**12 V standard-size position servo**

**Who needs it, and why**
- Operators of large radio-controlled aircraft, unmanned aircraft and robots, who repair their own fleets.
- They need more torque in the mounting that their machines already have.

**Performance at 12 V**
- 7.06 N m (72 kg cm) at stall, on a 25 mm horn.
- 2.3 N m running (9 kg on the 25 mm horn needs 2.2) for at least 4 minutes from cold.
- 750 degrees per second unloaded, over 180 degrees of travel.
- Free play at the horn: 1 degree at most.
- A control fault must not turn the horn past 105 degrees from neutral.

**What it fits**
- Cut-out 40.5 x 20.5 mm; M4 screws on 49 x 10 mm.
- Output axis on the centreline, 9.7 mm from the middle, toward the lead.
- At most 35 mm below the mounting face and 18 mm above it.
- Horns with the standard 25-tooth, 5.9 mm spline and an M3 x 6 screw.
- Battery of 11.1 to 15 V with an XT30 socket; three-way receiver socket at 2.54 mm pitch. Both are up to 230 mm away.
- Command pulses: 1520 microseconds at neutral, 330 Hz.

**Limits**
- Mass: 110 g at most.
- −10 to 50 °C, dust and splashes, no immersion.
- Worn gears are changed with hand tools, without soldering.

**Business**
- 3,000 a year; works cost aim €90.
- We have electronics assembly, moulding, turning, sheet metal, milling, heat treatment, printing and gear cutting in house, and suppliers for castings, forgings, springs, motors, bearings and finishes.

The designer's answer:

**What 7 N m does inside a 20 mm body**

The cut-out fixes a body of 20 x 40 mm. At stall, a 25 mm horn pulls sideways with 7.06 / 0.025 = 282 N. Inside it is worse: the largest output wheel that fits has a pitch radius of 8.5 mm, so its teeth carry 7.06 / 0.0085 = 830 N. The last gear stage and the output bearings therefore decide the layout. Running at 2.3 N m loads them a third as much, but for minutes, so heat decides the motor.

**A motor standing under the gears**

I take a bought coreless brushed motor, 17 mm across and 20 long, giving 37,000 rpm and 44 mN m at 14.2 A. A brushless motor has no brushes to wear, but it needs a third half-bridge and rotor sensing, and the cost aim speaks against both. Laid flat, the motor would need a crown or bevel stage to turn the drive upright. So it stands, pinion up, at the end away from the lead.

At a ratio of 268, 750 degrees per second asks 125 x 268 = 33,500 rpm of the motor. A winding with just that free speed at 12 V would leave nothing for drag, so I take one for 37,000 rpm: 37,000 / 268 = 138 rpm, or 828 degrees per second. Gears, bushes and seal may then take 44 x (1 - 33.5 / 37) = 4 mN m before the speed falls below 750. The faster winding draws more current for the same torque, and the current limit allows for that.

Without losses the motor gives 0.044 x 268 = 11.8 N m, so 60 % efficiency is enough for stall. I expect 76 % from greased gears and bushes, so the controller limits the current to about 11.2 A, set on test to 7.06 N m. This also covers a 15 V battery. At the running load the winding takes 3.6² x 0.85 ohm = 11 W. A close bore of 17.05 mm passes this heat to the case. I estimate a little over four minutes from cold.

**Four stages on four axes**

Three stages would save parts. The last stage, with 10 and 34 teeth, gives only 3.4:1, which leaves 79:1 for two stages, or 8.9:1 each. An 8-tooth pinion of module 0.3 would then need a 21 mm wheel, wider than the case. Four stages fit: 8:48, 14:46, 9:36 and 10:34.

The first and third gears share the centre axis, 11 mm from the output; the second sits 9 mm further back. The second gear would collide with the motor pinion below it, so its wheel is a hat whose drum turns over a hollow tower. The pinion stands inside the tower and meets the first wheel through a window.

The output wheel's tips reach 8.8 mm in a room of 9.0 mm radius, behind a 1 mm wall, so more strength must come from face width and tooth form. The face is 6 mm, and the last two stages have 25 degree teeth. I estimate flank stresses near 1,420 MPa running and 2,500 MPa at stall, to be tested. That calls for case-hardened 16MnCr5; aluminium or plastic teeth are out. The first two stages share module 0.3.

**Pinions pressed into toothed holes**

A pinion and wheel cut from one bar need room for the hob to run out. The third pinion has 0.3 mm between the output wheel and its own wheel, so they are separate pieces. In the first, second and third gears, the pinion's teeth are turned down at one end and pressed, 0.03 mm tight, into a toothed hole in the wheel. Torque passes through teeth, not friction.

The second and third pinions are cut on their own shafts, because a bore would leave thin rims. Their journals, 2 and 3 mm across, run in phosphor bronze bushes. The bush in the deck carries about 500 N at stall, more than the static rating of even a 13 mm ball bearing, so a ball bearing small enough to fit there would be overloaded. The lightly loaded first gear turns on the third pinion's lower journal.

**Holding the output shaft**

Two phosphor bronze bushes, 6 x 13 x 3.5, stand either side of the last mesh, almost equally far from it. Both on one side would leave the mesh overhung and load the nearer one with more than the whole tooth force. As placed, each takes about 830 / cos 25° / 2 = 460 N at stall, and the horn can add 282 x 22.05 / 16.1 = 386 N to the upper one. A ball bearing of this size has a static rating of 440 N, so full stalls could mark it. The upper bush carries (460 + 386) / (6 x 3.5) = 40 MPa, about half the pressure in the deck bush.

The bushes cost friction. When the horn adds 386 N to the upper one, it takes 386 - 282 = 104 N off the lower, so the two carry 846 + 356 = 1,202 N. With a friction coefficient of 0.1, which I assume for greased bronze, that takes 0.1 x 1,202 x 0.003 = 0.36 N m, or 5 % of stall. It brings the 80 % I expect from the gears down to 76 %.

The output gear, shaft and spline are one piece. The spline ends in a round relief; on the section there, 5.3 mm outside and 3 mm inside, stall gives about 270 MPa of shear. An O-ring above the upper bush keeps out splashes.

**Angle, free play and end stops**

A potentiometer sits in line under the output shaft. A magnetic sensor would not wear, but the potentiometer is simpler and serves the cost aim. Its 2 mm blade is pinched in a 1.96 mm slot, so the reading has no play. The last mesh has 0.03 mm of tooth play, which is 0.2 degrees at the output. The output bushes have 0.015 mm, which at the wheel's 8.5 mm radius adds 0.1 degrees.

A lug on the output gear runs in a track in the top case and stops at 93 degrees each way; the controller is to stop at 90, by firmware that isn't in this design yet.

**Three case parts, milled**

Steel would put the case alone at about 113 g, against about 39 g in aluminium. A plastic case would hold the motor's heat in. Die casting needs three tools, and every gear seat would still be machined, so at 3,000 a year I mill all three parts from 6061-T6 and anodise them.

The joints lie where tools must enter. The middle case's gear seats are cut in one clamping from above, the top case's in one from below. Two 3 mm spigots, one in a hole and one in a slot, line the halves up. Four M2 x 16 screws hold the top, and four countersunk M2 x 12 the cover. Four grooves round the middle case take off about 1.2 g.

**Board, lead and sealing**

One 0.8 mm FR4 board hangs inside the cover from two standoffs, which also hold the potentiometer. The motor's terminals go straight into it. They end 0.7 mm above the aluminium floor, so a 0.1 mm polyester sheet insulates the floor.

Four wires leave through a moulded nitrile grommet that the closing case squeezes by 0.3 mm. The power pair ends in an XT30 plug and the twisted signal pair in a receiver plug. Both seams close metal to metal on sealant, and the board is lacquered.

**Assembly and repair**

1. Three bushes go into the middle case.
2. The motor comes up from below and is screwed to the deck from above; potentiometer, grommet, board and soldering follow.
3. The first gear goes down, slides 1.8 mm into the tower's window and drops into its nest. The second, output and third gears follow.
4. The top case goes on with its three bushes and seal; then the cover and the plugs.

For repair, four top screws open the gear room. The third, output, second and first gears lift out in that order, and the wiring stays untouched. The seam then needs fresh sealant.

**Check against the brief**

- **Stall, 7.06 N m on a 25 mm horn: to be tested**, on teeth, bushes and the third pinion's shaft. The flanks' 2,500 MPa is above the 2,400 or so that handbooks allow hardened steel for short peaks, so the last two stages need about 9 % more face width. The third pinion's 3 mm journal bends at its collar with 500 x 3.55 / 2.65 = 670 MPa; the notch of its fillet must still be worked out. With a cold winding, the motor and gearing reach it down to 60 % efficiency, and I expect 76 %. The upper output bush carries 40 MPa, about half the pressure in the deck bush; a shorter horn pulls harder still.
- **Running, 2.3 N m for 4 minutes: to be tested.** My estimate of a little over four minutes leaves hardly any margin. It must be worked out for a start at 50 °C and for hot copper, which at the winding's limit of 125 °C makes about 15.6 W, not 11; if it falls short, the motor needs a better path for its heat. The upper bush sees at most about 275 N. The closed case sheds an estimated 5 W, so this load cannot run for good.
- **750 degrees per second: to be tested.** The motor's free speed at 12 V over the ratio is 828. That leaves 4 mN m at the motor, or about 1.1 N m at the output, for the drag of gears, bushes and seal. **180 degrees: met**, with 186 between the stops.
- **Free play, 1 degree: to be tested**; my estimate is 0.65, with the 0.1 of the output bushes.
- **Fault limit, 105 degrees: to be tested** with a hit at full speed; the stops stand at 93. At stall the stop takes about 970 N on a flat of 1.2 x 2.8 mm, or 289 MPa. That is above the aluminium's yield of about 275, so repeated full stalls will dent it; the stop needs a larger flat or a steel insert.
- **Cut-out: met by the metal body**, with 0.25 mm a side. The grommet stands out 4 mm, so that end goes in first, tilted, and the rubber must give at the edge; to be tested, and the nose shortened if it won't.
- **Screw pattern, output axis, spline and horn screw: met**, with 4.3 mm mounting holes on 49 x 10 mm, the axis 9.7 mm from the middle, 25 teeth on 5.9 mm and an M3 thread 5 mm deep.
- **Height: met**, 31.5 mm of the 35 below the mounting face and 16.2 of the 18 above.
- **Plugs: met**, XT30 and three-way at 2.54 mm. **Supply, 11.1 to 15 V: to be tested** with the finished board. **Reach, 230 mm: met**, with a 265 mm lead. **Command pulses: to be tested** with the firmware.
- **Mass, 110 g: to be tested.** The specification carries 109 g: my sum of the pieces is 99 g, and the wires and the board's components may add almost 10 g. The output bushes, at 3.2 g each against 1.9 g for a ball bearing, account for 2.6 g of it. That leaves next to nothing, and wider gear faces would take it, so the case must lose metal.
- **−10 to 50 °C, dust and splashes: to be tested.**
- **Gear change without soldering: met**, but for the motor pinion only with a dear spare, which the buyer has yet to agree to; failing that, the motor must plug into the board. The tower covers this pinion, so it changes with the motor, which is soldered to the board. The spare I supply is therefore a whole middle case, soldered and set in the works with bushes, motor, pinion, sensor, board and lead; the other gears, the top case and the cover move over to it with hand tools, on fresh sealant.
- **€90: not costed**; that must be done before release. The brushed motor, potentiometer and tool-free case serve it.

design.py (build123d, millimetres) builds the pieces and their assembly, and ends with product, the parts list, where each made piece names the folder of its shop programs. Its other words: bodies: what moves as one, the first standing still; joins: how the copies of a body hold; joints: a tree, each at 0 in the pose drawn; couples: gears, screws, belts and cables; cables: drawn only; order: each copy with the way it comes from, and how far; show: about six seconds of the product at work; yearly: how many are made in a year; spec: the ratings, loads, sizes and flows of such a product; drives: what moves each axis; tools: tool points with their payload; tolerances: datums, sizes and fits that matter, by piece. Part 1 of 2:

FILE: design.py
import math
from typing import NamedTuple

from build123d import *


# Heights count from the underside of the servo, and the three case parts share that origin.

# ---- Case, outside
CASE_W, CASE_L, CORNER_R = 20, 40, 2
LOWER_SEAM, UPPER_SEAM, CASE_TOP, BOSS_TOP = 7.6, 27.9, 41.9, 43.3
TOP_CHAMFER, FOOT_CHAMFER, SEAM_CHAMFER = 1.6, 0.3, 0.1
LEAD_IN, SMALL_LEAD_IN = 0.3, 0.2
GROOVE_Z, GROOVE_W, GROOVE_PITCH, GROOVE_COUNT = 11.6, 2, 4, 4
GROOVE_DEPTH = 0.5
TAB_SPAN, TAB_Z, TAB_T, TAB_CHAMFER, TAB_BLEND = 54, 31.5, 2.5, 0.2, 0.5
MOUNT_PITCH = (10, 49)  # standard-size servo mounting pattern
MOUNT_D, MOUNT_THROAT = 4.3, 3.5
BOSS_D, BOSS_CHAMFER, BOSS_BLEND = 13, 0.6, 0.2
BOSS_RECESS_D, BOSS_FLOOR, BOSS_RIM_CHAMFER = 9.2, 42.8, 0.4
NOTCH_W, NOTCH_COUNT = 1, 4
TOP_SCREW_PITCH, RECESS_R, RECESS_FLOOR, RECESS_CHAMFER = (15.4, 35.4), 2.1, 39.7, 0.35

# ---- Screws
CASE_THREAD, CASE_PITCH, CASE_CLEAR = 2, 0.4, 2.2
TOP_HEAD_D, TOP_HEAD_H, TOP_KEY = 3.5, 1.8, 1.5
TOP_SCREW_L, COVER_SCREW_L = 16, 12
COVER_SCREW_PITCH, COUNTERSINK_D = (14.4, 34.4), 4.5
TAP_DEPTH, TAP_DRILL_DEPTH = 5, 6.4
SMALL_THREAD, SMALL_PITCH, SMALL_CLEAR, SMALL_SCREW_L = 1.6, 0.35, 1.8, 4  # motor and board screws
SMALL_HEAD_D, SMALL_HEAD_H, SMALL_TAP_DEPTH, SMALL_DRILL_DEPTH = 2.8, 0.8, 3, 3.55
STANDOFF_AF, STANDOFF_L, STANDOFF_TAP_DEPTH = 3, 13, 4.5


class Teeth(NamedTuple):
    """Involute spur teeth; shift and addendum are in modules, and the play comes off every tooth."""

    module: float
    count: int
    shift: float
    angle: float
    play: float
    addendum: float = 1

    @property
    def pitch_r(self):
        return self.module * self.count / 2

    @property
    def tip_r(self):
        return self.pitch_r + self.module * (self.addendum + self.shift)

    @property
    def root_r(self):
        return self.pitch_r + self.module * (self.shift - 1.25)


def stage(module, counts, shift, angle, play, short_tip):
    """A pinion, whose short tip keeps a land on its teeth, and its wheel."""
    return Teeth(module, counts[0], shift, angle, play, short_tip), Teeth(module, counts[1], -shift, angle, play)


# ---- Gear train: 48/8 x 46/14 x 36/9 x 34/10 = 268 to 1
# The last two stages have 25 degree teeth: their flanks bear 1420 MPa at the running load, and 2500 at stall.
MOTOR_PINION, WHEEL_1 = stage(0.3, (8, 48), 0.5, 20, 0.03, 0.85)
PINION_1, WHEEL_2 = stage(0.3, (14, 46), 0.8, 20, 0.025, 0.85)  # the shift leaves a rim round the pinion's bore
PINION_2, WHEEL_3 = stage(0.4, (9, 36), 0.4, 25, 0.015, 0.9)
PINION_3, WHEEL_4 = stage(0.5, (10, 34), 0.4, 25, 0.015, 0.9)
OUTPUT_Y = -9.7
CENTRE_Y = OUTPUT_Y + WHEEL_4.pitch_r + PINION_3.pitch_r
REAR_Y = CENTRE_Y + WHEEL_3.pitch_r + PINION_2.pitch_r
MOTOR_Y = CENTRE_Y + WHEEL_1.pitch_r + MOTOR_PINION.pitch_r
WHEEL_1_T, WHEEL_2_T, WHEEL_3_T, WHEEL_4_T = 0.9, 1.3, 2.9, 6
GEAR_GAP, END_PLAY = 0.3, 0.15  # between wheels that pass, and along each axis
MOTOR_PINION_Z, MOTOR_PINION_L = 24.7, 2.2
DRUM_D, DRUM_BORE, DRUM_ROOF = 9, 7.4, 2.3  # the second wheel's hat
# Each pinion's teeth are turned down to a stub and pressed into a toothed hole in its wheel.
# These holes are plugged for carburising and stay tough, so that the hard, ground stub sizes them as it goes in.
STUB_1_D, STUB_2_D, STUB_3_D, STUB_PRESS = 4.7, 4, 5.6, 0.03
SOCKET_START = 0.4  # modules above a pinion's root at which its wheel's toothed hole begins
SOCKET_LAND = 0.05  # the countersink of a toothed hole ends this far inside the stub
# The second and third pinions are cut on their shafts, whose ground journals run in bronze.
# The first gear runs with a ground bore on the third pinion's lower journal, under its collar.
CENTRE_BORE, REAR_BORE, JOURNAL_PLAY, JOURNAL_FILLET, COLLAR_D = 3, 2, 0.015, 0.2, 3.9
EASED_BORE, EASED_L = CENTRE_BORE + 0.02, 1.5  # under the first pinion's stub, whose thin rim closes when the wheel is pressed on
CENTRE_BUSH_D, CENTRE_BUSH_L, REAR_BUSH_D, REAR_BUSH_L = 4.5, 3.2, 3.5, 2.5
DECK_BUSH_L, DECK_BUSH_FLANGE = 2.2, 5.2
PRESS, RUNNING, GEAR_EDGE = 0.025, 0.03, 0.15  # a bush's interference (s7 in H7), play on a diameter, and a broken edge

# ---- Output gear
SPLINE_D, SPLINE_ROOT_D, SPLINE_TEETH, SPLINE_LAND = 5.9, 5.3, 25, 0.1  # standard 25-tooth servo spline
SPLINE_Z, SPLINE_TOP, SPLINE_CHAMFER = 42.6, 47.7, 0.45
RELIEF_R, RELIEF_SLOPE = 0.5, 30  # the flutes end in a round relief, whose slope leads the seal onto the journal
HORN_THREAD, HORN_PITCH, HORN_DEPTH, HORN_DRILL_DEPTH, HORN_MOUTH = 3, 0.5, 5, 6.5, 4  # takes the M3 x 6 horn screw
BEARING_BORE, BEARING_D, BEARING_W = 6, 13, 3.5  # bronze bushes; the last mesh lies midway and gives each 460 N at stall
BEARING_SEAT_D, JOURNAL_D = BEARING_D - 0.01, BEARING_BORE - JOURNAL_PLAY
RING_RELIEF_D, RING_RELIEF = 10.6, 0.1  # room for grease between the upper bush and the O-ring
HUB_D, HUB_FILLET = 6.7, 0.5
SEAL_BORE, SEAL_CORD, SHAFT_HOLE_D = 5.8, 0.6, 6.2  # the O-ring lies in the top case, behind the bush
LUG_R, LUG_PITCHES, LUG_BLEND = 8, 3, 3.1
KEY_W, KEY_GRIP, KEY_SLOT_L, KEY_DEPTH = 2, 0.04, 4.4, 2.5  # the slot pinches the sensor's blade, so it has no backlash
TRAVEL, STOP_ANGLE = 90, 93  # each way from neutral

# ---- Case, inside
CAVITY_R, CAVITY_ROOF, UPPER_ROOM_R, HUB_ROOM_D = 9, 34.7, 7.8, 13.4
TRACK_INNER_R, TRACK_CORNER = 4, 1.05
SPIGOT_D, SPIGOT_H, SPIGOT_PLAY, SPIGOT_ROOM = 3, 1.2, 0.02, 0.3  # two, round opposite screws, set the top case to the middle case
SPIGOT_SLOT_L = 3.2  # the rear spigot's seat is a slot that points to the front one
DECK, DECK_UNDER, DECK_ROOM_R = 26.1, 23.2, 8
NEST_FLOOR, NEST_R = 25.2, 7.6  # the nest holds the first gear in line until its journal comes
TOWER_D, TOWER_TOP, TOWER_BORE, WINDOW_TOP, BUSH_PROUD = 6.4, 31.5, 3.9, 27.4, 0.2
ROOM_W, ROOM_L, ROOM_CORNER, ROOM_R = 17.2, 36.8, 5, 3  # room for the electronics
PARTITION_Y, ROOM_TOP = 0.4, 17.6
LIP_WALL, LIP_H, LIP_PLAY, LIP_ROOM = 0.8, 0.9, 0.06, 0.1  # the cover's locating lip
COVER_FLOOR, FLOOR_FILLET, SHEET_T = 0.8, 1, 0.1

# ---- Motor and sensor
MOTOR_D, MOTOR_L, MOTOR_BORE = 17, 20, 17.05
MOTOR_PILOT_D, MOTOR_PILOT_H, MOTOR_SHAFT_D, MOTOR_SCREW_PITCH, MOTOR_TAP_DEPTH = 6, 0.8, 1.5, 10, 2.7
HEAD_ROOM_D = 3.2  # round the heads of the motor screws
MOTOR_END_D, KNURL_D = 1.2, 1.26  # the end of the motor shaft, and over the crests of its straight knurl
TERMINAL_PITCH, TERMINAL, TERMINAL_L = 12, (0.3, 1.1), 1.7
POT_D, POT_H, POT_EAR_T, POT_EAR_W, POT_SCREW_PITCH, POT_SHAFT_D = 10, 5, 1.6, 3.2, 12.8, 3
POT_PIN_X, POT_PIN_PITCH, POT_PIN_L = -3.3, 2, 2
PILOT_PLAY, PILOT_ROOM = 0.02, 0.2  # round and over each pilot

# ---- Board, grommet and lead
BOARD_T, BOARD_PLAY = 0.8, 0.25
LEAD_PAD_Y, LEAD_PAD_PITCH, LEAD_HOLE = -13.4, 2.4, 1.2
SENSOR_PAD, SENSOR_HOLE, TERMINAL_HOLE = (7, -3), 0.6, 1.4
GROMMET_Z, FLANGE, FLANGE_T = 8.5, (7.5, 5.3), 1
NOSE, NOSE_L, NOSE_TAPER = (6.4, 4.3), 3, 0.2
MOUTH, MOUTH_DEPTH = (4.6, 2.5), 1  # leaves the lip the 0.8 that a mould fills
INNER_FLANGE_T = 0.8
WIRE_D, TWIST_PITCH = 1.4, 13.5
WIRE_PLACES = [(-1.6, 0.2), (-0.45, -0.55), (0.45, 0.55), (1.6, -0.2)]  # in the grommet: black, red, orange, brown
WIRE_GRIP, WIRE_SLIT = 0.1, 0.5  # the grommet's bore follows the four wires, and is this much tight on each
GROMMET_SQUEEZE = 0.3  # the closed case presses the grommet onto the wires, which relieves them
UNTWISTED = 14  # before each plug
SENSOR_WIRE_D, SENSOR_BEND_R = 0.8, 2.6
POWER_PLUG, POWER_PITCH = (10.2, 13.7, 5.2), 5  # XT30 housing
SIGNAL_PLUG, SIGNAL_PITCH = (7.9, 14, 2.6), 2.54  # three-way receiver plug

# ---- Worked out from the sizes above; each gear is drawn resting on its lower support
TAB_TOP = TAB_Z + TAB_T
WHEEL_1_Z = NEST_FLOOR + GEAR_GAP
WHEEL_2_Z = WHEEL_1_Z + WHEEL_1_T + GEAR_GAP
COLLAR_Z = WHEEL_2_Z + WHEEL_2_T
WHEEL_4_Z = COLLAR_Z + GEAR_GAP
WHEEL_4_TOP = WHEEL_4_Z + WHEEL_4_T
WHEEL_3_Z = WHEEL_4_TOP + GEAR_GAP
GEARS_TOP = WHEEL_3_Z + WHEEL_3_T
CEILING = GEARS_TOP + GEAR_GAP
DRUM_H = WHEEL_4_TOP - WHEEL_2_Z
PINION_2_Z = TOWER_TOP + BUSH_PROUD
DECK_BUSH_Z, TOWER_BUSH_Z, TOP_BUSH_Z = WHEEL_1_Z - DECK_BUSH_L, PINION_2_Z - REAR_BUSH_L, GEARS_TOP + END_PLAY
DECK_SEAT_Z = DECK_UNDER - PILOT_ROOM
LOWER_BEARING_Z, BEARING_TOP = NEST_FLOOR - BEARING_W, CEILING + BEARING_W
OUTPUT_Z, HUB_TOP = LOWER_BEARING_Z + 0.1, CEILING - END_PLAY
GLAND_D, GLAND_TOP = SEAL_BORE + 2 * SEAL_CORD, BEARING_TOP + RING_RELIEF + SEAL_CORD
REBATE_Z = LOWER_SEAM + LIP_H
STANDOFF_Z = ROOM_TOP - POT_EAR_T
BOARD_Z = STANDOFF_Z - STANDOFF_L - BOARD_T
LUG_ANGLE = LUG_PITCHES * 180 / WHEEL_4.count
FIRST_TURN = 180 / PINION_1.count  # half a tooth, to meet the second wheel with a gap
MOTOR_TURN = (180 - FIRST_TURN * WHEEL_1.count) / MOTOR_PINION.count
CABLE_GAP = (NOSE[0] - GROMMET_SQUEEZE, NOSE[1] - GROMMET_SQUEEZE)
UP = (Align.CENTER, Align.CENTER, Align.MIN)
DOWN = (Align.CENTER, Align.CENTER, Align.MAX)


def corners(pitch):
    return [(sx * pitch[0] / 2, sy * pitch[1] / 2) for sx, sy in ((-1, -1), (1, -1), (1, 1), (-1, 1))]


TOP_SCREWS, COVER_SCREWS, MOUNTS = corners(TOP_SCREW_PITCH), corners(COVER_SCREW_PITCH), corners(MOUNT_PITCH)
SPIGOTS = FRONT_SPIGOT, REAR_SPIGOT = TOP_SCREWS[::2]
SPIGOT_ANGLE = math.atan2(REAR_SPIGOT[1], REAR_SPIGOT[0])
TOP_SEATS = [(CENTRE_Y, CENTRE_BUSH_D, TOP_BUSH_Z + CENTRE_BUSH_L), (REAR_Y, REAR_BUSH_D, TOP_BUSH_Z + REAR_BUSH_L)]  # y, diameter, floor
LOWER_SEATS = [(CENTRE_Y, CENTRE_BUSH_D, NEST_FLOOR, DECK_SEAT_Z), (REAR_Y, REAR_BUSH_D, TOWER_TOP, TOWER_BUSH_Z)]  # y, diameter, mouth, floor
MOTOR_SCREWS = [(side * MOTOR_SCREW_PITCH / 2, MOTOR_Y) for side in (-1, 1)]
STANDOFFS = [(side * POT_SCREW_PITCH / 2, OUTPUT_Y) for side in (-1, 1)]
TERMINAL_PADS = [(side * TERMINAL_PITCH / 2, MOTOR_Y) for side in (-1, 1)]
LEAD_PADS = [((k - 1.5) * LEAD_PAD_PITCH, LEAD_PAD_Y) for k in range(4)]  # black, red, orange, brown
SENSOR_PADS = [(SENSOR_PAD[0], SENSOR_PAD[1] + k * POT_PIN_PITCH) for k in (-1, 0, 1)]


class PinionShaft(NamedTuple):
    """A pinion on its own shaft. Lengths run from the end of the stub: the near journal back from it, the rest on."""

    teeth: Teeth
    stub_d: float
    stub_l: float
    length: float
    journal_d: float
    near_l: float
    far_l: float
    collar_l: float = 0


SHAFT_2 = PinionShaft(PINION_2, STUB_2_D, WHEEL_4_TOP - PINION_2_Z, GEARS_TOP - PINION_2_Z, REAR_BORE - JOURNAL_PLAY, 2.3, 2.3)
SHAFT_3 = PinionShaft(PINION_3, STUB_3_D, WHEEL_3_T, GEARS_TOP - WHEEL_4_Z, CENTRE_BORE - JOURNAL_PLAY, 3, 4.6, GEAR_GAP)


# ---- Outlines


def level(z):
    return Plane.XY.offset(z)


def polar(r, angle):
    return r * math.cos(angle), r * math.sin(angle)


def case_outline(inset=0):
    with BuildSketch() as outline:
        RectangleRounded(CASE_W - 2 * inset, CASE_L - 2 * inset, CORNER_R - inset)
    return outline.sketch


def gear_room(r, back=None):
    """A round-ended room, centred in the case, whose front end is concentric with the output; back ends it sooner, at that y."""
    rear = -OUTPUT_Y if back is None else back - r
    with BuildSketch() as outline:
        SlotCenterPoint((0, (OUTPUT_Y + rear) / 2), (0, rear), 2 * r)
    return outline.sketch


def room_corners(inset=0, back=None):
    """The room for the electronics, with its corners cut off for the cover screws; back ends it square at that y."""
    w, l = ROOM_W / 2 - inset, ROOM_L / 2 - inset
    cut = ROOM_CORNER - inset * (2 - math.sqrt(2))
    side = [(w - cut, -l), (w, cut - l)] + ([(w, l - cut), (w - cut, l)] if back is None else [(w, back)])
    return side + [(-x, y) for x, y in reversed(side)]


def room_outline(inset=0, back=None):
    with BuildSketch() as outline:
        Polygon(*room_corners(inset, back), align=None)
        fillet(outline.vertices(), ROOM_R - inset)
    return outline.sketch


def lip_outline(play=0):
    with BuildSketch() as outline:
        RectangleRounded(CASE_W - 2 * (LIP_WALL + play), CASE_L - 2 * (LIP_WALL + play), CORNER_R - play)
    return outline.sketch


def tab_outline():
    with BuildSketch() as outline:
        RectangleRounded(CASE_W, TAB_SPAN, CORNER_R)
        with Locations(*MOUNTS):
            Circle(MOUNT_D / 2, mode=Mode.SUBTRACT)
        with GridLocations(MOUNT_PITCH[0], TAB_SPAN, 2, 2):
            Rectangle(MOUNT_THROAT, TAB_SPAN - MOUNT_PITCH[1], mode=Mode.SUBTRACT)
    return outline.sketch


def upper_room_outline():
    with BuildSketch() as outline:
        SlotCenterPoint((0, (CENTRE_Y + REAR_Y) / 2), (0, REAR_Y), 2 * UPPER_ROOM_R)
    return outline.sketch


def spigot_slot_outline():
    with BuildSketch() as outline:
        with Locations(REAR_SPIGOT):
            SlotOverall(SPIGOT_SLOT_L, SPIGOT_D, math.degrees(SPIGOT_ANGLE))
    return outline.sketch


def sector(r, half_angle):
    """A sector about the origin that opens toward -y."""
    with BuildSketch() as outline:
        with BuildLine():
            rim = CenterArc((0, 0), r, -90 - half_angle, 2 * half_angle)
            Polyline(rim @ 1, (0, 0), rim @ 0)
        make_face()
    return outline.sketch


def track_outline(corner=TRACK_CORNER):
    """The track of the stop lug, whose flat ends are the stops."""
    with BuildSketch() as outline:
        with Locations((0, OUTPUT_Y)):
            add(sector(CAVITY_R, STOP_ANGLE + LUG_ANGLE))
            add(sector(TRACK_INNER_R, STOP_ANGLE + LUG_ANGLE), mode=Mode.SUBTRACT)
        fillet(outline.vertices(), corner)
    return outline.sketch


def lug_outline():
    """The hub with the stop lug, whose faces pass through the middles of two teeth."""
    with BuildSketch() as outline:
        add(sector(LUG_R, LUG_ANGLE))
        Circle(HUB_D / 2)
        fillet(outline.vertices().group_by(Axis.Y)[1], LUG_BLEND)
    return outline.sketch


def wire_bore_outline():
    with BuildSketch() as outline:
        with BuildLine():
            Polyline(*WIRE_PLACES)
        trace(line_width=WIRE_SLIT)
        with Locations(*WIRE_PLACES):
            Circle((WIRE_D - WIRE_GRIP) / 2)
    return outline.sketch


def flank(teeth, tip_r, start=0.35):
    """(radius, half the tooth's angle) up one flank, from start modules above the root to tip_r."""
    alpha = math.radians(teeth.angle)
    base_r, foot_r = teeth.pitch_r * math.cos(alpha), teeth.root_r + start * teeth.module
    thickness = teeth.module * (math.pi / 2 + 2 * teeth.shift * math.tan(alpha)) - teeth.play
    at_base = thickness / (2 * teeth.pitch_r) + math.tan(alpha) - alpha
    radii = [foot_r + (tip_r - foot_r) * k / 4 for k in range(5)]
    rolls = [math.acos(min(base_r / r, 1)) for r in radii]
    return [(r, at_base - math.tan(roll) + roll) for r, roll in zip(radii, rolls)]


def gear_outline(teeth):
    """Spur teeth with round roots; one tooth points along +x."""
    side, step = flank(teeth, teeth.tip_r), 2 * math.pi / teeth.count
    (foot_r, foot), (tip_r, tip) = side[0], side[-1]
    with BuildSketch() as outline:
        with BuildLine():
            for at in (k * step for k in range(teeth.count)):
                Spline(*[polar(r, at - half) for r, half in side])
                ThreePointArc(polar(tip_r, at - tip), polar(tip_r, at), polar(tip_r, at + tip))
                Spline(*[polar(r, at + half) for r, half in reversed(side)])
                ThreePointArc(polar(foot_r, at + foot), polar(teeth.root_r, at + step / 2), polar(foot_r, at + step - foot))
        make_face()
    return outline.sketch


def socket_outline(pinion, stub_d):
    """The toothed hole in a wheel, which takes the turned-down teeth of its pinion and centres on their tips."""
    side, step = flank(pinion, stub_d / 2, SOCKET_START)[::2], 2 * math.pi / pinion.count
    (foot_r, foot), (tip_r, tip) = side[0], side[-1]
    with BuildSketch() as outline:
        with BuildLine():
            for at in (k * step for k in range(pinion.count)):
                ThreePointArc(*[polar(r, at - half) for r, half in side])
                ThreePointArc(polar(tip_r, at - tip), polar(tip_r, at), polar(tip_r, at + tip))
                ThreePointArc(*[polar(r, at + half) for r, half in reversed(side)])
                Line(polar(foot_r, at + foot), polar(foot_r, at + step - foot))
        make_face()
    return outline.sketch


def spline_points():
    """Root and both corners of each crest of the spline; one flute lies on the +y axis."""
    step, land = 2 * math.pi / SPLINE_TEETH, SPLINE_LAND / SPLINE_D
    tooth = [(SPLINE_ROOT_D / 2, 0), (SPLINE_D / 2, step / 2 - land), (SPLINE_D / 2, step / 2 + land)]
    return [polar(r, math.pi / 2 + k * step + angle) for k in range(SPLINE_TEETH) for r, angle in tooth]


def key_outline():
    with BuildSketch() as outline:
        SlotOverall(KEY_SLOT_L, KEY_W - KEY_GRIP)
    return outline.sketch


def seat(d, depth, lead_in):
    """A flat-bottomed round seat below z = 0, with a chamfer at its mouth."""
    with BuildPart() as room:
        Cylinder(d / 2, depth, align=DOWN)
        Cone(d / 2, d / 2 + lead_in, lead_in, align=DOWN)
    return room.part


def from_below(x, y, z):
    return Location((x, y, z), (180, 0, 0))


# ---- Case


def make_top_case():
    with BuildPart() as tabs:
        extrude(level(TAB_Z) * tab_outline(), TAB_T)
        chamfer(tabs.edges().group_by(Axis.Z)[-1], TAB_CHAMFER)
    with BuildPart() as blend:
        extrude(level(TAB_Z) * case_outline(-2 * TAB_BLEND), TAB_T)
        extrude(level(TAB_TOP) * case_outline(), 2 * TAB_BLEND)
        fillet(blend.faces().filter_by(Plane.XY).group_by(Axis.Z)[1][0].inner_wires()[0].edges(), TAB_BLEND)
        Box(CASE_W, CASE_L + 2 * TAB_BLEND, CASE_TOP, align=UP, mode=Mode.INTERSECT)
    with BuildPart() as recess:
        with BuildSketch(level(RECESS_FLOOR)):
            with Locations((TOP_SCREWS[2][0] - RECESS_R, TOP_SCREWS[2][1] - RECESS_R)):
                RectangleRounded(4 * RECESS_R, 4 * RECESS_R, RECESS_R, align=Align.MIN)
        extrude(amount=CASE_TOP - RECESS_FLOOR - RECESS_CHAMFER)
        extrude(recess.faces().sort_by(Axis.Z)[-1], 2 * RECESS_CHAMFER, taper=-45)
        mirror(about=Plane.XZ)
        mirror(about=Plane.YZ)
    with BuildPart() as boss:
        with BuildSketch(Plane.XZ) as half:
            foot, rim = BOSS_D / 2 + 2 * BOSS_BLEND, BOSS_RECESS_D / 2
            Polygon((0, CASE_TOP - 1), (foot, CASE_TOP - 1), (foot, CASE_TOP), (BOSS_D / 2, CASE_TOP), (BOSS_D / 2, BOSS_TOP),
                    (rim, BOSS_TOP), (rim, BOSS_FLOOR), (0, BOSS_FLOOR), align=None)
            corner_at = lambda r, z: half.vertices().sort_by_distance((r, z, 0))[0]
            fillet(corner_at(BOSS_D / 2, CASE_TOP), BOSS_BLEND)
            chamfer(corner_at(BOSS_D / 2, BOSS_TOP), BOSS_CHAMFER)
            chamfer(corner_at(rim, BOSS_TOP), BOSS_RIM_CHAMFER)
        revolve(axis=Axis.Z)
        with Locations((0, 0, BOSS_FLOOR)), PolarLocations(BOSS_D / 2, NOTCH_COUNT):
            Box(BOSS_D / 2, NOTCH_W, BOSS_TOP - BOSS_FLOOR, align=UP, mode=Mode.SUBTRACT)

    with BuildPart() as top:
        extrude(level(UPPER_SEAM) * case_outline(), CASE_TOP - UPPER_SEAM)
        chamfer(top.edges().group_by(Axis.Z)[-1], TOP_CHAMFER)
        chamfer(top.edges().group_by(Axis.Z)[0], SEAM_CHAMFER)
        add(recess.part, mode=Mode.SUBTRACT)
        add([tabs.part, blend.part, Pos(0, OUTPUT_Y) * boss.part])
        # Room for the gears, and the track whose ends stop the lug
        extrude(level(UPPER_SEAM) * gear_room(CAVITY_R), CAVITY_ROOF - UPPER_SEAM, mode=Mode.SUBTRACT)
        with BuildSketch(level(CAVITY_ROOF)):
            add([upper_room_outline(), track_outline()])
            with Locations((0, OUTPUT_Y)):
                Circle(HUB_ROOM_D / 2)
        extrude(amount=CEILING - CAVITY_ROOF, mode=Mode.SUBTRACT)
        # Seats of the three bushes, and the gland of the shaft seal
        for y, d, floor in [(OUTPUT_Y, BEARING_SEAT_D, BEARING_TOP), *TOP_SEATS]:
            add(from_below(0, y, CEILING) * seat(d, floor - CEILING, SMALL_LEAD_IN), mode=Mode.SUBTRACT)
        with Locations((0, OUTPUT_Y, BEARING_TOP)):
            Cylinder(RING_RELIEF_D / 2, RING_RELIEF, align=UP, mode=Mode.SUBTRACT)
            Cylinder(SHAFT_HOLE_D / 2, BOSS_TOP - BEARING_TOP, align=UP, mode=Mode.SUBTRACT)
        add(from_below(0, OUTPUT_Y, GLAND_TOP - SEAL_CORD) * seat(GLAND_D, SEAL_CORD, SEAM_CHAMFER), mode=Mode.SUBTRACT)
        # Screw holes, two of them with seats for the spigots
        with Locations(*[(x, y, RECESS_FLOOR) for x, y in TOP_SCREWS]):
            Cylinder(CASE_CLEAR / 2, RECESS_FLOOR - UPPER_SEAM, align=DOWN, mode=Mode.SUBTRACT)
        add(from_below(*FRONT_SPIGOT, UPPER_SEAM) * seat(SPIGOT_D, SPIGOT_H + SPIGOT_ROOM, SEAM_CHAMFER), mode=Mode.SUBTRACT)
        extrude(level(UPPER_SEAM) * spigot_slot_outline(), SPIGOT_H + SPIGOT_ROOM, mode=Mode.SUBTRACT)
        chamfer(top.edges(Select.LAST).group_by(Axis.Z)[0], SEAM_CHAMFER)
    return top.part


def make_middle_case():
    with BuildPart() as middle:
        extrude(level(LOWER_SEAM) * case_outline(), UPPER_SEAM - LOWER_SEAM)
        chamfer(middle.edges().group_by(Axis.Z)[-1], SEAM_CHAMFER)
        for k in range(GROOVE_COUNT):
            extrude(level(GROOVE_Z + k * GROOVE_PITCH) * (case_outline(-1) - case_outline(GROOVE_DEPTH)), GROOVE_W, mode=Mode.SUBTRACT)
        # Spigots for the top case
        with Locations(*[(x, y, UPPER_SEAM) for x, y in SPIGOTS]):
            Cylinder((SPIGOT_D - SPIGOT_PLAY) / 2, SPIGOT_H, align=UP)
        chamfer(middle.edges().group_by(Axis.Z)[-1], SMALL_LEAD_IN)
        # Deck, the tower that carries the second gear over the motor pinion, and the nest that cuts its window
        extrude(level(DECK) * gear_room(DECK_ROOM_R), UPPER_SEAM - DECK, mode=Mode.SUBTRACT)
        with Locations((0, REAR_Y, DECK)):
            Cylinder(TOWER_D / 2, TOWER_TOP - DECK, align=UP)
        with Locations((0, CENTRE_Y, NEST_FLOOR), (0, OUTPUT_Y, NEST_FLOOR)):
            Cylinder(NEST_R, WINDOW_TOP - NEST_FLOOR, align=UP, mode=Mode.SUBTRACT)
        # Seats of the three bushes, and the sensor's bore in line with the output bush
        for y, d, mouth, floor in LOWER_SEATS:
            add(Location((0, y, mouth)) * seat(d, mouth - floor, GEAR_EDGE), mode=Mode.SUBTRACT)
        add(Location((0, OUTPUT_Y, NEST_FLOOR)) * seat(BEARING_SEAT_D, BEARING_W, LEAD_IN), mode=Mode.SUBTRACT)
        with Locations((0, OUTPUT_Y, ROOM_TOP)):
            Cylinder((POT_D + PILOT_PLAY) / 2, LOWER_BEARING_Z - ROOM_TOP, align=UP, mode=Mode.SUBTRACT)
        # Rebate for the cover, motor bore and room for the electronics
        extrude(level(LOWER_SEAM) * lip_outline(), LIP_H, mode=Mode.SUBTRACT)
        extrude(level(REBATE_Z) * room_outline(back=PARTITION_Y), ROOM_TOP - REBATE_Z, mode=Mode.SUBTRACT)
        add(from_below(0, MOTOR_Y, REBATE_Z) * seat(MOTOR_BORE, DECK_UNDER - REBATE_Z, LEAD_IN), mode=Mode.SUBTRACT)
        with Locations((0, MOTOR_Y, DECK_UNDER)):
            Cylinder(MOTOR_PILOT_D / 2, MOTOR_PILOT_H + PILOT_ROOM, align=UP, mode=Mode.SUBTRACT)
            Cylinder(TOWER_BORE / 2, WINDOW_TOP - DECK_UNDER, align=UP, mode=Mode.SUBTRACT)
        with Locations((0, -CASE_L / 2, GROMMET_Z)):
            Box(CABLE_GAP[0], CASE_L - ROOM_L + 2, CABLE_GAP[1], mode=Mode.SUBTRACT)
        # Screw holes
        with Locations(*[(x, y, DECK) for x, y in MOTOR_SCREWS]):
            CounterBoreHole(SMALL_CLEAR / 2, HEAD_ROOM_D / 2, DECK - NEST_FLOOR, DECK - DECK_UNDER)
        with Locations(*[(x, y, ROOM_TOP) for x, y in STANDOFFS]):
            Cylinder(SMALL_THREAD / 2, SMALL_TAP_DEPTH, align=UP, mode=Mode.SUBTRACT)
            Cylinder((SMALL_THREAD - SMALL_PITCH) / 2, SMALL_DRILL_DEPTH, align=UP, mode=Mode.SUBTRACT)
        for spots, z, way in ((TOP_SCREWS, UPPER_SEAM, DOWN), (COVER_SCREWS, REBATE_Z, UP)):
            with Locations(*[(x, y, z) for x, y in spots]):
                Cylinder(CASE_THREAD / 2, TAP_DEPTH, align=way, mode=Mode.SUBTRACT)
                Cylinder((CASE_THREAD - CASE_PITCH) / 2, TAP_DRILL_DEPTH, align=way, mode=Mode.SUBTRACT)
        with Locations(*[(x, y, UPPER_SEAM) for x, y in SPIGOTS]):
            Cylinder(CASE_THREAD / 2, SPIGOT_H, align=UP, mode=Mode.SUBTRACT)
    return middle.part


def make_bottom_cover():
    with BuildPart() as cover:
        extrude(case_outline(), LOWER_SEAM)
        chamfer(cover.edges().group_by(Axis.Z)[0], FOOT_CHAMFER)
        # Locating lip, which stops short so that the seam closes, and room for the board
        extrude(level(LOWER_SEAM) * lip_outline(LIP_PLAY), LIP_H - LIP_ROOM)
        chamfer(cover.edges().group_by(Axis.Z)[-1], SMALL_LEAD_IN)
        extrude(level(COVER_FLOOR) * room_outline(), REBATE_Z - COVER_FLOOR, mode=Mode.SUBTRACT)
        fillet(cover.faces().filter_by(Plane.XY).sort_by(Axis.Z)[1].edges(), FLOOR_FILLET)
        with Locations((0, -CASE_L / 2, GROMMET_Z)):
            Box(CABLE_GAP[0], CASE_L - ROOM_L + 2, CABLE_GAP[1], mode=Mode.SUBTRACT)
        with Locations(*[from_below(x, y, 0) for x, y in COVER_SCREWS]):
            CounterSinkHole(CASE_CLEAR / 2, COUNTERSINK_D / 2, REBATE_Z, 90)
    return cover.part


# ---- Gear train


def make_output_gear():
    """Origin on the axis at its lower end; the lug points to -y."""
    z = lambda height: height - OUTPUT_Z
    with BuildPart() as wheel:  # with the stop lug, through whose rim the tooth gaps run on
        with Locations((0, 0, z(WHEEL_4_Z))):
            Cylinder(WHEEL_4.tip_r + 1, WHEEL_4_T, align=UP)
        extrude(level(z(WHEEL_4_TOP)) * lug_outline(), GEARS_TOP - WHEEL_4_TOP, dir=(0, 0, 1))
        fillet(wheel.faces().filter_by(Plane.XY).sort_by(Axis.Z)[1].inner_wires()[0].edges(), HUB_FILLET)
        extrude(level(z(WHEEL_4_Z)) * gear_outline(WHEEL_4), GEARS_TOP - WHEEL_4_Z, dir=(0, 0, 1), mode=Mode.INTERSECT)
    with BuildPart() as gear:
        with BuildSketch(Plane.XZ) as shaft:
            half = [
                (0, OUTPUT_Z), (JOURNAL_D / 2 - LEAD_IN, OUTPUT_Z), (JOURNAL_D / 2, OUTPUT_Z + LEAD_IN), (JOURNAL_D / 2, NEST_FLOOR),
                (HUB_D / 2, NEST_FLOOR), (HUB_D / 2, WHEEL_4_Z), (HUB_D, WHEEL_4_Z), (HUB_D, WHEEL_4_TOP), (HUB_D / 2, WHEEL_4_TOP),
                (HUB_D / 2, HUB_TOP), (JOURNAL_D / 2, HUB_TOP), (JOURNAL_D / 2, SPLINE_Z), (SPLINE_D / 2, SPLINE_Z),
                (SPLINE_D / 2, SPLINE_TOP - SPLINE_CHAMFER), (SPLINE_D / 2 - SPLINE_CHAMFER, SPLINE_TOP), (0, SPLINE_TOP),
            ]
            Polygon(*[(r, z(height)) for r, height in half], align=None)
            fillet(shaft.vertices().sort_by_distance((HUB_D / 2, z(WHEEL_4_Z), 0))[0], HUB_FILLET)
            with Locations(Location((SPLINE_ROOT_D / 2 + RELIEF_R, z(SPLINE_Z)), RELIEF_SLOPE)):
                SlotCenterPoint((0, -RELIEF_R), (0, 0), 2 * RELIEF_R, mode=Mode.SUBTRACT)
        revolve(axis=Axis.Z)
        add(wheel.part)
        with BuildSketch(level(z(SPLINE_Z))):
            Circle(HUB_D / 2)
            Polygon(*spline_points(), align=None, mode=Mode.SUBTRACT)
        extrude(amount=SPLINE_TOP - SPLINE_Z, mode=Mode.SUBTRACT)
        with Locations((0, 0, z(SPLINE_TOP))):
            CounterSinkHole(HORN_THREAD / 2, HORN_MOUTH / 2, HORN_DEPTH, 90)
            Hole((HORN_THREAD - HORN_PITCH) / 2, HORN_DRILL_DEPTH)
        extrude(key_outline(), KEY_DEPTH, mode=Mode.SUBTRACT)  # slot for the sensor
    return gear.part


def stub_and_teeth(teeth, stub_d, stub_l, length):
    """Teeth from z = 0, turned down over stub_l, where the wheel is pressed on."""
    stub_r = (stub_d + STUB_PRESS) / 2
    with BuildPart() as part:
        with BuildSketch(Plane.XZ):
            Polygon(
                (0, 0), (stub_r - SMALL_LEAD_IN, 0), (stub_r, SMALL_LEAD_IN), (stub_r, stub_l),
                (teeth.tip_r + 1, stub_l), (teeth.tip_r + 1, length), (0, length), align=None,
            )
        revolve(axis=Axis.Z)
        extrude(gear_outline(teeth), length, dir=(0, 0, 1), mode=Mode.INTERSECT)
    return part.part


def pinion_shaft(shaft):
    r, shoulder = shaft.journal_d / 2, shaft.length + shaft.collar_l
    collar_r = COLLAR_D / 2 if shaft.collar_l else r + 2 * JOURNAL_FILLET
    with BuildPart() as part:
        with BuildSketch(Plane.XZ) as half:
            Polygon(
                (0, -shaft.near_l), (r, -shaft.near_l), (r, 0), (collar_r, 0),
                (collar_r, shoulder), (r, shoulder), (r, shoulder + shaft.far_l), (0, shoulder + shaft.far_l), align=None,
            )
            corners_of_journals = half.vertices().group_by(Axis.X)[1].sort_by(Axis.Y)
            fillet(corners_of_journals[1:3], JOURNAL_FILLET)
        revolve(axis=Axis.Z)
        chamfer(part.edges().group_by(Axis.Z)[0] + part.edges().group_by(Axis.Z)[-1], SMALL_LEAD_IN)
        add(stub_and_teeth(shaft.teeth, shaft.stub_d, shaft.stub_l, shaft.length))
    return part.part


def socket(pinion, stub_d, depth):
    """The room of a toothed hole below z = 0, with a countersink that leads the teeth in."""
    with BuildPart() as room:
        extrude(socket_outline(pinion, stub_d), depth, dir=(0, 0, -1))
        mouth_r = stub_d / 2 - SOCKET_LAND
        Cone(pinion.root_r, mouth_r, mouth_r - pinion.root_r, align=DOWN)
    return room.part


def flat_wheel(teeth, thickness, mate, stub_d):
    """Its pinion enters from +z."""
    with BuildPart() as part:
        extrude(gear_outline(teeth), thickness, dir=(0, 0, 1))
        add(Pos(Z=thickness) * socket(mate, stub_d, thickness), mode=Mode.SUBTRACT)
    return part.part


def make_motor_pinion():
    with BuildPart() as part:
        with BuildSketch():
            add(gear_outline(MOTOR_PINION))
            Circle(MOTOR_END_D / 2, mode=Mode.SUBTRACT)
        extrude(amount=MOTOR_PINION_L)
    return part.part


def make_first_pinion():
    length = COLLAR_Z - WHEEL_1_Z
    with BuildPart() as part:
        add(stub_and_teeth(PINION_1, STUB_1_D, WHEEL_1_T, length))
        with Locations((0, 0, length)):
            CounterSinkHole(CENTRE_BORE / 2, CENTRE_BORE / 2 + SMALL_LEAD_IN, length, 90)
        Cylinder(EASED_BORE / 2, EASED_L, align=UP, mode=Mode.SUBTRACT)
    return part.part


def make_second_pinion():
    return pinion_shaft(SHAFT_2)


def make_third_pinion():
    return pinion_shaft(SHAFT_3)


def make_first_wheel():
    return flat_wheel(WHEEL_1, WHEEL_1_T, PINION_1, STUB_1_D)


def make_third_wheel():
    return flat_wheel(WHEEL_3, WHEEL_3_T, PINION_3, STUB_3_D)


def make_second_wheel():
    """Hat-shaped: its drum stands over the tower."""
    with BuildPart() as wheel:
        extrude(gear_outline(WHEEL_2), WHEEL_2_T, dir=(0, 0, 1))
        Cylinder(DRUM_D / 2, DRUM_H, align=UP)
        chamfer(wheel.edges().group_by(Axis.Z)[-1], LEAD_IN)
        Cylinder(DRUM_BORE / 2, DRUM_H - DRUM_ROOF, align=UP, mode=Mode.SUBTRACT)
        add(Pos(Z=DRUM_H) * socket(PINION_2, STUB_2_D, DRUM_ROOF), mode=Mode.SUBTRACT)
    return wheel.part


def bush(seat_d, bore, length, mouth, flange_d=None):
    """The bore has its size once the bush is pressed in and burnished. Where a shoulder runs on the bush, its mouth clears the fillet."""
    with BuildPart() as part:
        Cylinder((seat_d + PRESS) / 2, length, align=UP)
        chamfer(part.edges().filter_by(GeomType.CIRCLE), GEAR_EDGE)
        Hole(bore / 2)
        chamfer(part.edges(Select.LAST).filter_by(GeomType.CIRCLE), mouth)
        if flange_d:
            with BuildSketch(level(length)):
                Circle(flange_d / 2)
                Circle(bore / 2 + mouth, mode=Mode.SUBTRACT)
            extrude(amount=-GEAR_GAP)
    return part.part


def make_deck_bush():
    return bush(CENTRE_BUSH_D, CENTRE_BORE, DECK_BUSH_L, GEAR_EDGE, DECK_BUSH_FLANGE)


def make_centre_bush():
    return bush(CENTRE_BUSH_D, CENTRE_BORE, CENTRE_BUSH_L, JOURNAL_FILLET)


def make_rear_bush():
    return bush(REAR_BUSH_D, REAR_BORE, REAR_BUSH_L, JOURNAL_FILLET)


def make_output_bush():
    return bush(BEARING_SEAT_D, BEARING_BORE, BEARING_W, GEAR_EDGE)


# ---- Board, insulation and grommet


def make_board():
    with BuildPart() as board:
        with BuildSketch():
            add(room_outline(BOARD_PLAY))
            for pads, d in ((TERMINAL_PADS, TERMINAL_HOLE), (LEAD_PADS, LEAD_HOLE), (SENSOR_PADS, SENSOR_HOLE), (STANDOFFS, SMALL_CLEAR)):
                with Locations(*pads):
                    Circle(d / 2, mode=Mode.SUBTRACT)
        extrude(amount=BOARD_T)
    return board.part


def make_insulating_sheet():
    with BuildPart() as sheet:
        extrude(room_outline(FLOOR_FILLET), SHEET_T)
    return sheet.part


def make_grommet():
    """Origin on the outer face of the case wall; the nose points to -y."""
    wall = (CASE_L - ROOM_L) / 2
    with BuildPart() as grommet:
        with BuildSketch(Plane.XZ):
            RectangleRounded(*FLANGE, 0.4)
        extrude(amount=FLANGE_T)
        chamfer(grommet.edges().group_by(Axis.Y)[0], 0.15)
        with BuildSketch(Plane.XZ.offset(FLANGE_T)):
            SlotOverall(*NOSE)
        with BuildSketch(Plane.XZ.offset(FLANGE_T + NOSE_L)):
            SlotOverall(NOSE[0] - NOSE_TAPER, NOSE[1] - NOSE_TAPER)
        loft()
        # The neck fills the notch in the wall, and the inner flange keeps it there
        with BuildSketch(Plane.XZ):
            Rectangle(*NOSE)
        extrude(amount=-wall)
        with BuildSketch(Plane.XZ.offset(-wall)):
            RectangleRounded(CABLE_GAP[0], FLANGE[1], 1)
        extrude(amount=-INNER_FLANGE_T)
        extrude(Plane.XZ * wire_bore_outline(), FLANGE_T + NOSE_L, both=True, mode=Mode.SUBTRACT)
        with BuildSketch(Plane.XZ.offset(FLANGE_T + NOSE_L)):
            SlotOverall(*MOUTH)
        extrude(amount=-MOUTH_DEPTH, mode=Mode.SUBTRACT)
    return grommet.part


# ---- Bought parts


def make_motor():
    """Origin at the middle of the front face."""
    with BuildPart() as motor:
        Cylinder(MOTOR_D / 2, MOTOR_L, align=DOWN)
        chamfer(motor.edges().filter_by(GeomType.CIRCLE), LEAD_IN)
        Cylinder((MOTOR_PILOT_D - PILOT_PLAY) / 2, MOTOR_PILOT_H, align=UP)
        chamfer(motor.edges().group_by(Axis.Z)[-1], LEAD_IN)
        with GridLocations(MOTOR_SCREW_PITCH, 0, 2, 1):
            Hole(SMALL_THREAD / 2, MOTOR_TAP_DEPTH)
        with Locations((0, 0, MOTOR_PILOT_H)):
            Hole((MOTOR_SHAFT_D + RUNNING) / 2, MOTOR_L - 1)
        with Locations((0, 0, -MOTOR_L)), GridLocations(TERMINAL_PITCH, 0, 2, 1):
            Box(*TERMINAL, TERMINAL_L, align=DOWN)
    return motor.part


def make_motor_shaft():
    with BuildPart() as shaft:
        with Locations((0, 0, 2 - MOTOR_L)):
            Cylinder(MOTOR_SHAFT_D / 2, MOTOR_L - 2 + MOTOR_PINION_Z - DECK_UNDER, align=UP)
        with Locations((0, 0, MOTOR_PINION_Z - DECK_UNDER)):
            Cylinder(KNURL_D / 2, MOTOR_PINION_L, align=UP)
        chamfer(shaft.edges().group_by(Axis.Z)[-1], GEAR_EDGE)
    return shaft.part


def make_potentiometer():
    """Origin on the axis, at the upper face of the ears; the body is its own pilot."""
    with BuildPart() as pot:
        with Locations((0, 0, -POT_EAR_T)):
            Cylinder(POT_D / 2, POT_H, align=UP)
        chamfer(pot.edges().group_by(Axis.Z)[-1], LEAD_IN)
        with BuildSketch():
            SlotCenterToCenter(POT_SCREW_PITCH, POT_EAR_W)
            with GridLocations(POT_SCREW_PITCH, 0, 2, 1):
                Circle(SMALL_CLEAR / 2, mode=Mode.SUBTRACT)
        extrude(amount=-POT_EAR_T)
        with Locations((0, 0, POT_H - POT_EAR_T)):
            Cylinder((POT_SHAFT_D + RUNNING) / 2, POT_H - 1, align=DOWN, mode=Mode.SUBTRACT)
        with Locations((POT_PIN_X, 0, -POT_EAR_T)), GridLocations(0, POT_PIN_PITCH, 1, 3):
            Box(0.3, 0.9, POT_PIN_L, align=DOWN)
    return pot.part


def make_potentiometer_shaft():
    foot_z, blade_z, tip_z = 1 - POT_EAR_T, OUTPUT_Z - GEAR_GAP - ROOM_TOP, OUTPUT_Z + KEY_DEPTH - GEAR_GAP - ROOM_TOP
    with BuildPart() as shaft:
        with Locations((0, 0, foot_z)):
            Cylinder(POT_SHAFT_D / 2, tip_z - foot_z, align=UP)
        with Locations((0, 0, blade_z)), GridLocations(0, KEY_W + POT_SHAFT_D, 1, 2):
            Box(2 * POT_SHAFT_D, POT_SHAFT_D, POT_H, align=UP, mode=Mode.SUBTRACT)
        chamfer(shaft.edges().group_by(Axis.Z)[-1], LEAD_IN)
    return shaft.part


def make_shaft_seal():
    with BuildPart() as seal:
        Torus((SEAL_BORE + SEAL_CORD) / 2, SEAL_CORD / 2)
    return seal.part


def make_top_screw():
    """M2 socket cap screw with the small head that servo cases use."""
    with BuildPart() as screw:
        Cylinder(TOP_HEAD_D / 2, TOP_HEAD_H, align=UP)
        fillet(screw.edges().group_by(Axis.Z)[-1], 0.3)
        Cylinder(CASE_THREAD / 2, TOP_SCREW_L, align=DOWN)
        chamfer(screw.edges().group_by(Axis.Z)[0], 0.24)
        with BuildSketch(level(TOP_HEAD_H)):
            RegularPolygon(TOP_KEY / 2, 6, major_radius=False)
        extrude(amount=-1.1, mode=Mode.SUBTRACT)
    return screw.part


def make_cover_screw():
    """ISO 10642 M2."""
    head = (COUNTERSINK_D - CASE_THREAD) / 2
    with BuildPart() as screw:
        Cone(CASE_THREAD / 2, COUNTERSINK_D / 2, head, align=DOWN)
        Cylinder(CASE_THREAD / 2, COVER_SCREW_L, align=DOWN)
        chamfer(screw.edges().group_by(Axis.Z)[0], 0.2)
        with BuildSketch():
            RegularPolygon(0.65, 6, major_radius=False)
        extrude(amount=-0.9, mode=Mode.SUBTRACT)
    return screw.part


def make_small_screw():
    """M1.6 low pan head, JCIS 10-70 type 3."""
    with BuildPart() as screw:
        Cylinder(SMALL_HEAD_D / 2, SMALL_HEAD_H, align=UP)
        fillet(screw.edges().group_by(Axis.Z)[-1], 0.3)
        Cylinder(SMALL_THREAD / 2, SMALL_SCREW_L, align=DOWN)
        chamfer(screw.edges().group_by(Axis.Z)[0], 0.2)
        with BuildSketch(level(SMALL_HEAD_H)):
            Rectangle(1.7, 0.4)
            Rectangle(0.4, 1.7)
        extrude(amount=-0.6, mode=Mode.SUBTRACT)
    return screw.part


def make_standoff():
    """Origin at the shoulder; the stud points to +z."""
    with BuildPart() as standoff:
        with BuildSketch():
            RegularPolygon(STANDOFF_AF / 2, 6, major_radius=False, rotation=30)
        extrude(amount=-STANDOFF_L)
        Cylinder(SMALL_THREAD / 2, SMALL_SCREW_L, align=UP)
        chamfer(standoff.edges().group_by(Axis.Z)[-1], 0.2)
        with Locations((0, 0, -STANDOFF_L)):
            Cylinder(SMALL_THREAD / 2, STANDOFF_TAP_DEPTH, align=UP, mode=Mode.SUBTRACT)
    return standoff.part

def make_power_plug():
    """Lies on z = 0; the wires enter at y = 0. Its bevelled side keys it."""
    width, length, height = POWER_PLUG
    with BuildPart() as housing:
        Box(width, length, height, align=(Align.CENTER, Align.MIN, Align.MIN))
        chamfer(housing.edges().filter_by(Axis.Y).group_by(Axis.X)[-1], 1.4)
        for y, mouth in ((0, 2.2), (length, 3)):
            with Locations(Plane.XZ.offset(-y)), Locations((0, height / 2)), GridLocations(POWER_PITCH, 0, 2, 1):
                Cylinder(mouth / 2, 8, mode=Mode.SUBTRACT)
    return housing.part


def make_signal_plug():
    """Lies on z = 0; the wires enter at y = 0. Two bevelled edges key it."""
    width, length, height = SIGNAL_PLUG
    with BuildPart() as housing:
        Box(width, length, height, align=(Align.CENTER, Align.MIN, Align.MIN))
        chamfer(housing.edges().filter_by(Axis.Y).group_by(Axis.Z)[-1], 0.6)
        for y, mouth in ((0, 1.6), (length, 1)):
            with Locations((0, y, height / 2)), GridLocations(SIGNAL_PITCH, 0, 3, 1):
                Box(mouth, 6, mouth, mode=Mode.SUBTRACT)
        with Locations((0, length * 0.6, height)), GridLocations(SIGNAL_PITCH, 0, 3, 1):
            Box(1.2, 2.5, 0.6, mode=Mode.SUBTRACT)
    return housing.part



NOSE_Y, MOUTH_Y = -CASE_L / 2 - FLANGE_T - NOSE_L, -ROOM_L / 2 + INNER_FLANGE_T
POWER_WAY = [(-0.8, NOSE_Y, 8.2), (-0.5, -33, 5.6), (0.3, -44, 2.2), (0, -60, 0.8), (-5, -114, 0.8), (-37, -143, 0.8),
             (-69, -111, 0.8), (-63, -72, 0.8), (-44, -61, 1.4), (-28, -60, 2.6)]
SIGNAL_WAY = [(1.3, NOSE_Y, 8.6), (2.8, -33, 5.9), (5.8, -44, 2.4), (9, -60, 1.5), (15, -115, 1.5), (46, -143, 1.5),
              (77, -111, 1.5), (71, -72, 1.5), (51, -61, 1.5), (35, -60, 1.3)]


def inward(way):
    return Vector(-way[-1][0], 0, 0).normalized()


def lead(way):
    return Edge.make_spline([Vector(p) for p in way], [Vector(0, -1, 0), inward(way)])


def plug_place(way):
    return Location((*way[-1][:2], 0), (0, 0, -90 * inward(way).X))


def wire(colour, pad, in_grommet, way, side, plug_size, pin_x, twisted=False):
    """One wire from its pad on the board, through the grommet and along its pair's way, into the plug."""
    line = lead(way)
    x, z = in_grommet[0], GROMMET_Z + in_grommet[1]
    points = [((*pad, BOARD_Z + BOARD_T), (0, 0, 1)), ((x, MOUTH_Y, z), (0, -1, 0)), ((x, NOSE_Y + 1, z), (0, -1, 0))]
    step = TWIST_PITCH / 4 if twisted else 9
    for s in (k * step for k in range(1, int((line.length - UNTWISTED) / step))):
        at, ahead = line.position_at(s / line.length), line.tangent_at(s / line.length)
        right = Vector(0, 0, 1).cross(ahead).normalized()
        over = ahead.cross(right)
        turn = 2 * math.pi * s / TWIST_PITCH - 1.2 if twisted else 0
        spoke = (right * math.cos(turn) + over * math.sin(turn)) * (side * WIRE_D * 0.52)
        points.append((at + spoke, ahead + ahead.cross(spoke) * (2 * math.pi / TWIST_PITCH * twisted)))
    socket = plug_place(way)
    points += [((socket * Pos(pin_x, y, plug_size[2] / 2)).position, inward(way)) for y in (0, 3)]
    through = [["frame", list(Vector(p)), list(Vector(d).normalized())] for p, d in points]
    return {"d": WIRE_D, "finish": f"{colour} plastic", "through": through}


def sensor_wire(colour, pad, k):
    """From its pad, past the bulk capacitor, to the sensor's pin. It is soldered to the board from below once that is screwed on."""
    (x, y), r, pin_y, pin_z = pad, SENSOR_BEND_R, OUTPUT_Y + k * POT_PIN_PITCH, STANDOFF_Z - POT_PIN_L
    top, across = BOARD_Z + BOARD_T, (-1, -0.8, 0.7)
    points = [((x, y, top), (0, 0, 1)), ((x - r, y - 1, top + r + 1.4), across),
              ((POT_PIN_X + r, pin_y + 1, pin_z - r - 1.4), across), ((POT_PIN_X, pin_y, pin_z), (0, 0, 1))]
    return {"d": SENSOR_WIRE_D, "finish": f"{colour} plastic", "through": [["frame", list(p), list(Vector(d).normalized())] for p, d in points]}


if __name__ == "__main__":
    rear_bush, standoff = make_rear_bush(), make_standoff()
    top_screw, cover_screw, small_screw = make_top_screw(), make_cover_screw(), make_small_screw()
    output_bush = make_output_bush()
    assembly = Compound(children=[
        Location() * make_middle_case(),  # Middle case-1
        Location() * make_top_case(),  # Top case-1
        Location() * make_bottom_cover(),  # Bottom cover-1
        *[Location((x, y, RECESS_FLOOR)) * top_screw for x, y in TOP_SCREWS],  # Top screw
        *[Location((x, y, 0), (180, 0, 0)) * cover_screw for x, y in COVER_SCREWS],  # Cover screw
        Location((0, OUTPUT_Y, OUTPUT_Z)) * make_output_gear(),  # Output gear-1
        Location((0, OUTPUT_Y, GLAND_TOP - SEAL_CORD / 2)) * make_shaft_seal(),  # Shaft seal-1
        *[Location((0, OUTPUT_Y, z)) * output_bush for z in (LOWER_BEARING_Z, CEILING)],  # Output bush
        Location((0, CENTRE_Y, DECK_BUSH_Z)) * make_deck_bush(),  # Deck bush-1
        Location((0, CENTRE_Y, TOP_BUSH_Z)) * make_centre_bush(),  # Centre bush-1
        *[Location((0, REAR_Y, z)) * rear_bush for z in (TOWER_BUSH_Z, TOP_BUSH_Z)],  # Rear bush
        Location((0, CENTRE_Y, WHEEL_1_Z), (0, 0, 90 + FIRST_TURN)) * make_first_wheel(),  # First wheel-1
        Location((0, CENTRE_Y, WHEEL_1_Z), (0, 0, 90 + FIRST_TURN)) * make_first_pinion(),  # First pinion-1
        Location((0, REAR_Y, WHEEL_2_Z), (0, 0, 90)) * make_second_wheel(),  # Second wheel-1
        Location((0, REAR_Y, PINION_2_Z), (0, 0, 90)) * make_second_pinion(),  # Second pinion-1
        Location((0, CENTRE_Y, GEARS_TOP), (180, 0, -90)) * make_third_wheel(),  # Third wheel-1
        Location((0, CENTRE_Y, GEARS_TOP), (180, 0, -90)) * make_third_pinion(),  # Third pinion-1
        Location((0, MOTOR_Y, DECK_UNDER)) * make_motor(),  # Motor-1
        Location((0, MOTOR_Y, DECK_UNDER)) * make_motor_shaft(),  # Motor shaft-1
        Location((0, MOTOR_Y, MOTOR_PINION_Z), (0, 0, 90 + MOTOR_TURN)) * make_motor_pinion(),  # Motor pinion-1
        Location((0, OUTPUT_Y, ROOM_TOP)) * make_potentiometer(),  # Potentiometer-1
        Location((0, OUTPUT_Y, ROOM_TOP)) * make_potentiometer_shaft(),  # Potentiometer shaft-1
        *[Location((x, y, NEST_FLOOR)) * small_screw for x, y in MOTOR_SCREWS],  # Motor screw
        *[Location((x, y, STANDOFF_Z)) * standoff for x, y in STANDOFFS],  # Standoff
        *[Location((x, y, BOARD_Z), (180, 0, 0)) * small_screw for x, y in STANDOFFS],  # Board screw
        Location((0, 0, BOARD_Z)) * make_board(),  # Board-1
        Location((0, 0, COVER_FLOOR)) * make_insulating_sheet(),  # Insulating sheet-1
        Location((0, -CASE_L / 2, GROMMET_Z)) * make_grommet(),  # Grommet-1
        plug_place(POWER_WAY) * make_power_plug(),  # Power plug-1
        plug_place(SIGNAL_WAY) * make_signal_plug(),  # Signal plug-1
    ])

ALUMINIUM, ANODISED, GEAR_STEEL = "aluminium 6061-T6", "#26242b black anodised", "case-hardening steel 16MnCr5"
BRONZE = "phosphor bronze"
MOTOR = "coreless DC motor 17 x 20, 12 V, 37000 rpm, stall 44 mN m at 14.2 A, plastic end cap, shaft 1.5 with knurled end"
POTENTIOMETER = "servo potentiometer 5k linear, 10 mm, 220 deg, flatted shaft"
STALL_TORQUE, HORN_L = 7.06, 25
ABOVE, BELOW = [0, 0, 1], [0, 0, -1]
NEST_LIFT, WINDOW_SLIDE = 0.7, 1.8  # the first gear comes straight down, slides into the tower's window and drops into its nest


def made(folder, material, finish, **more):
    return {"folder": folder, "material": material, "finish": finish, **more}


def put(*copies, way=ABOVE, travel=25):
    return {"put": list(copies), "from": way, "travel": travel}


def group(name, first, *steps):
    return {"group": name, "steps": [{"put": first}, *steps]}


def each(piece, count):
    return [f"{piece}-{k + 1}" for k in range(count)]


def hinge(name, y, z, **more):
    return {"name": name, "type": "hinge", "on": "frame", "moves": name, "at": [0, y, z], "axis": ABOVE, **more}


def mesh(follows, drive, pinion_teeth, wheel_teeth, pinion_copy, wheel_copy):
    return {"follows": follows, "drive": drive, "ratio": -wheel_teeth.count / pinion_teeth.count, "between": [pinion_copy, wheel_copy]}


def male(d, pitch, length):
    return {"male": True, "d": d, "pitch": pitch, "from": [0, 0, 0], "to": [0, 0, length]}


def female(x, top, bottom):
    return {"male": False, "d": SMALL_THREAD, "pitch": SMALL_PITCH, "from": [x, 0, top], "to": [x, 0, bottom]}


def drawing(datums, *features):
    return {"general": "ISO 2768-fH", "datums": datums, "features": list(features)}


def round_fit(x, y, z, d, size, position=0.025):
    return {"at": [x, y, z], "d": d, "size": size, "position": position}


def placed(x, y, z, place=0.02):
    return {"at": [x, y, z], "place": place}


def length_drawing(r, face, other_face, *fits):
    """A turned piece whose length between two faces sets an end play."""
    return drawing([[r, 0, face]], placed(r, 0, other_face), *fits)


def pressed_skin(seat_d):
    return {"at": [(seat_d + PRESS) / 2, 0, 1], "size": "js7"}


def on_diagonal(spigot, rearward):
    """A place on the line through both spigots, so far from one of them toward the rear."""
    x, y = polar(rearward, SPIGOT_ANGLE)
    return [spigot[0] + x, spigot[1] + y, UPPER_SEAM + 0.5]


def lip_sides(play):
    """A point on each side of the cover's lip, or of its rebate."""
    x, y = CASE_W / 2 - LIP_WALL - play, CASE_L / 2 - LIP_WALL - play
    return [(-x, 0), (x, 0), (CASE_W / 4, -y), (CASE_W / 4, y)]


SMALL_SCREW = {"bought": f"low pan head screw M1.6 x {SMALL_SCREW_L}, JCIS 10-70 type 3", "material": "steel", "finish": "zinc steel",
               "threads": [male(SMALL_THREAD, SMALL_PITCH, -SMALL_SCREW_L)]}

product = {
    "name": "JX metal coreless hobby servo, 12 V, 72 kg cm",
    "yearly": 3000,
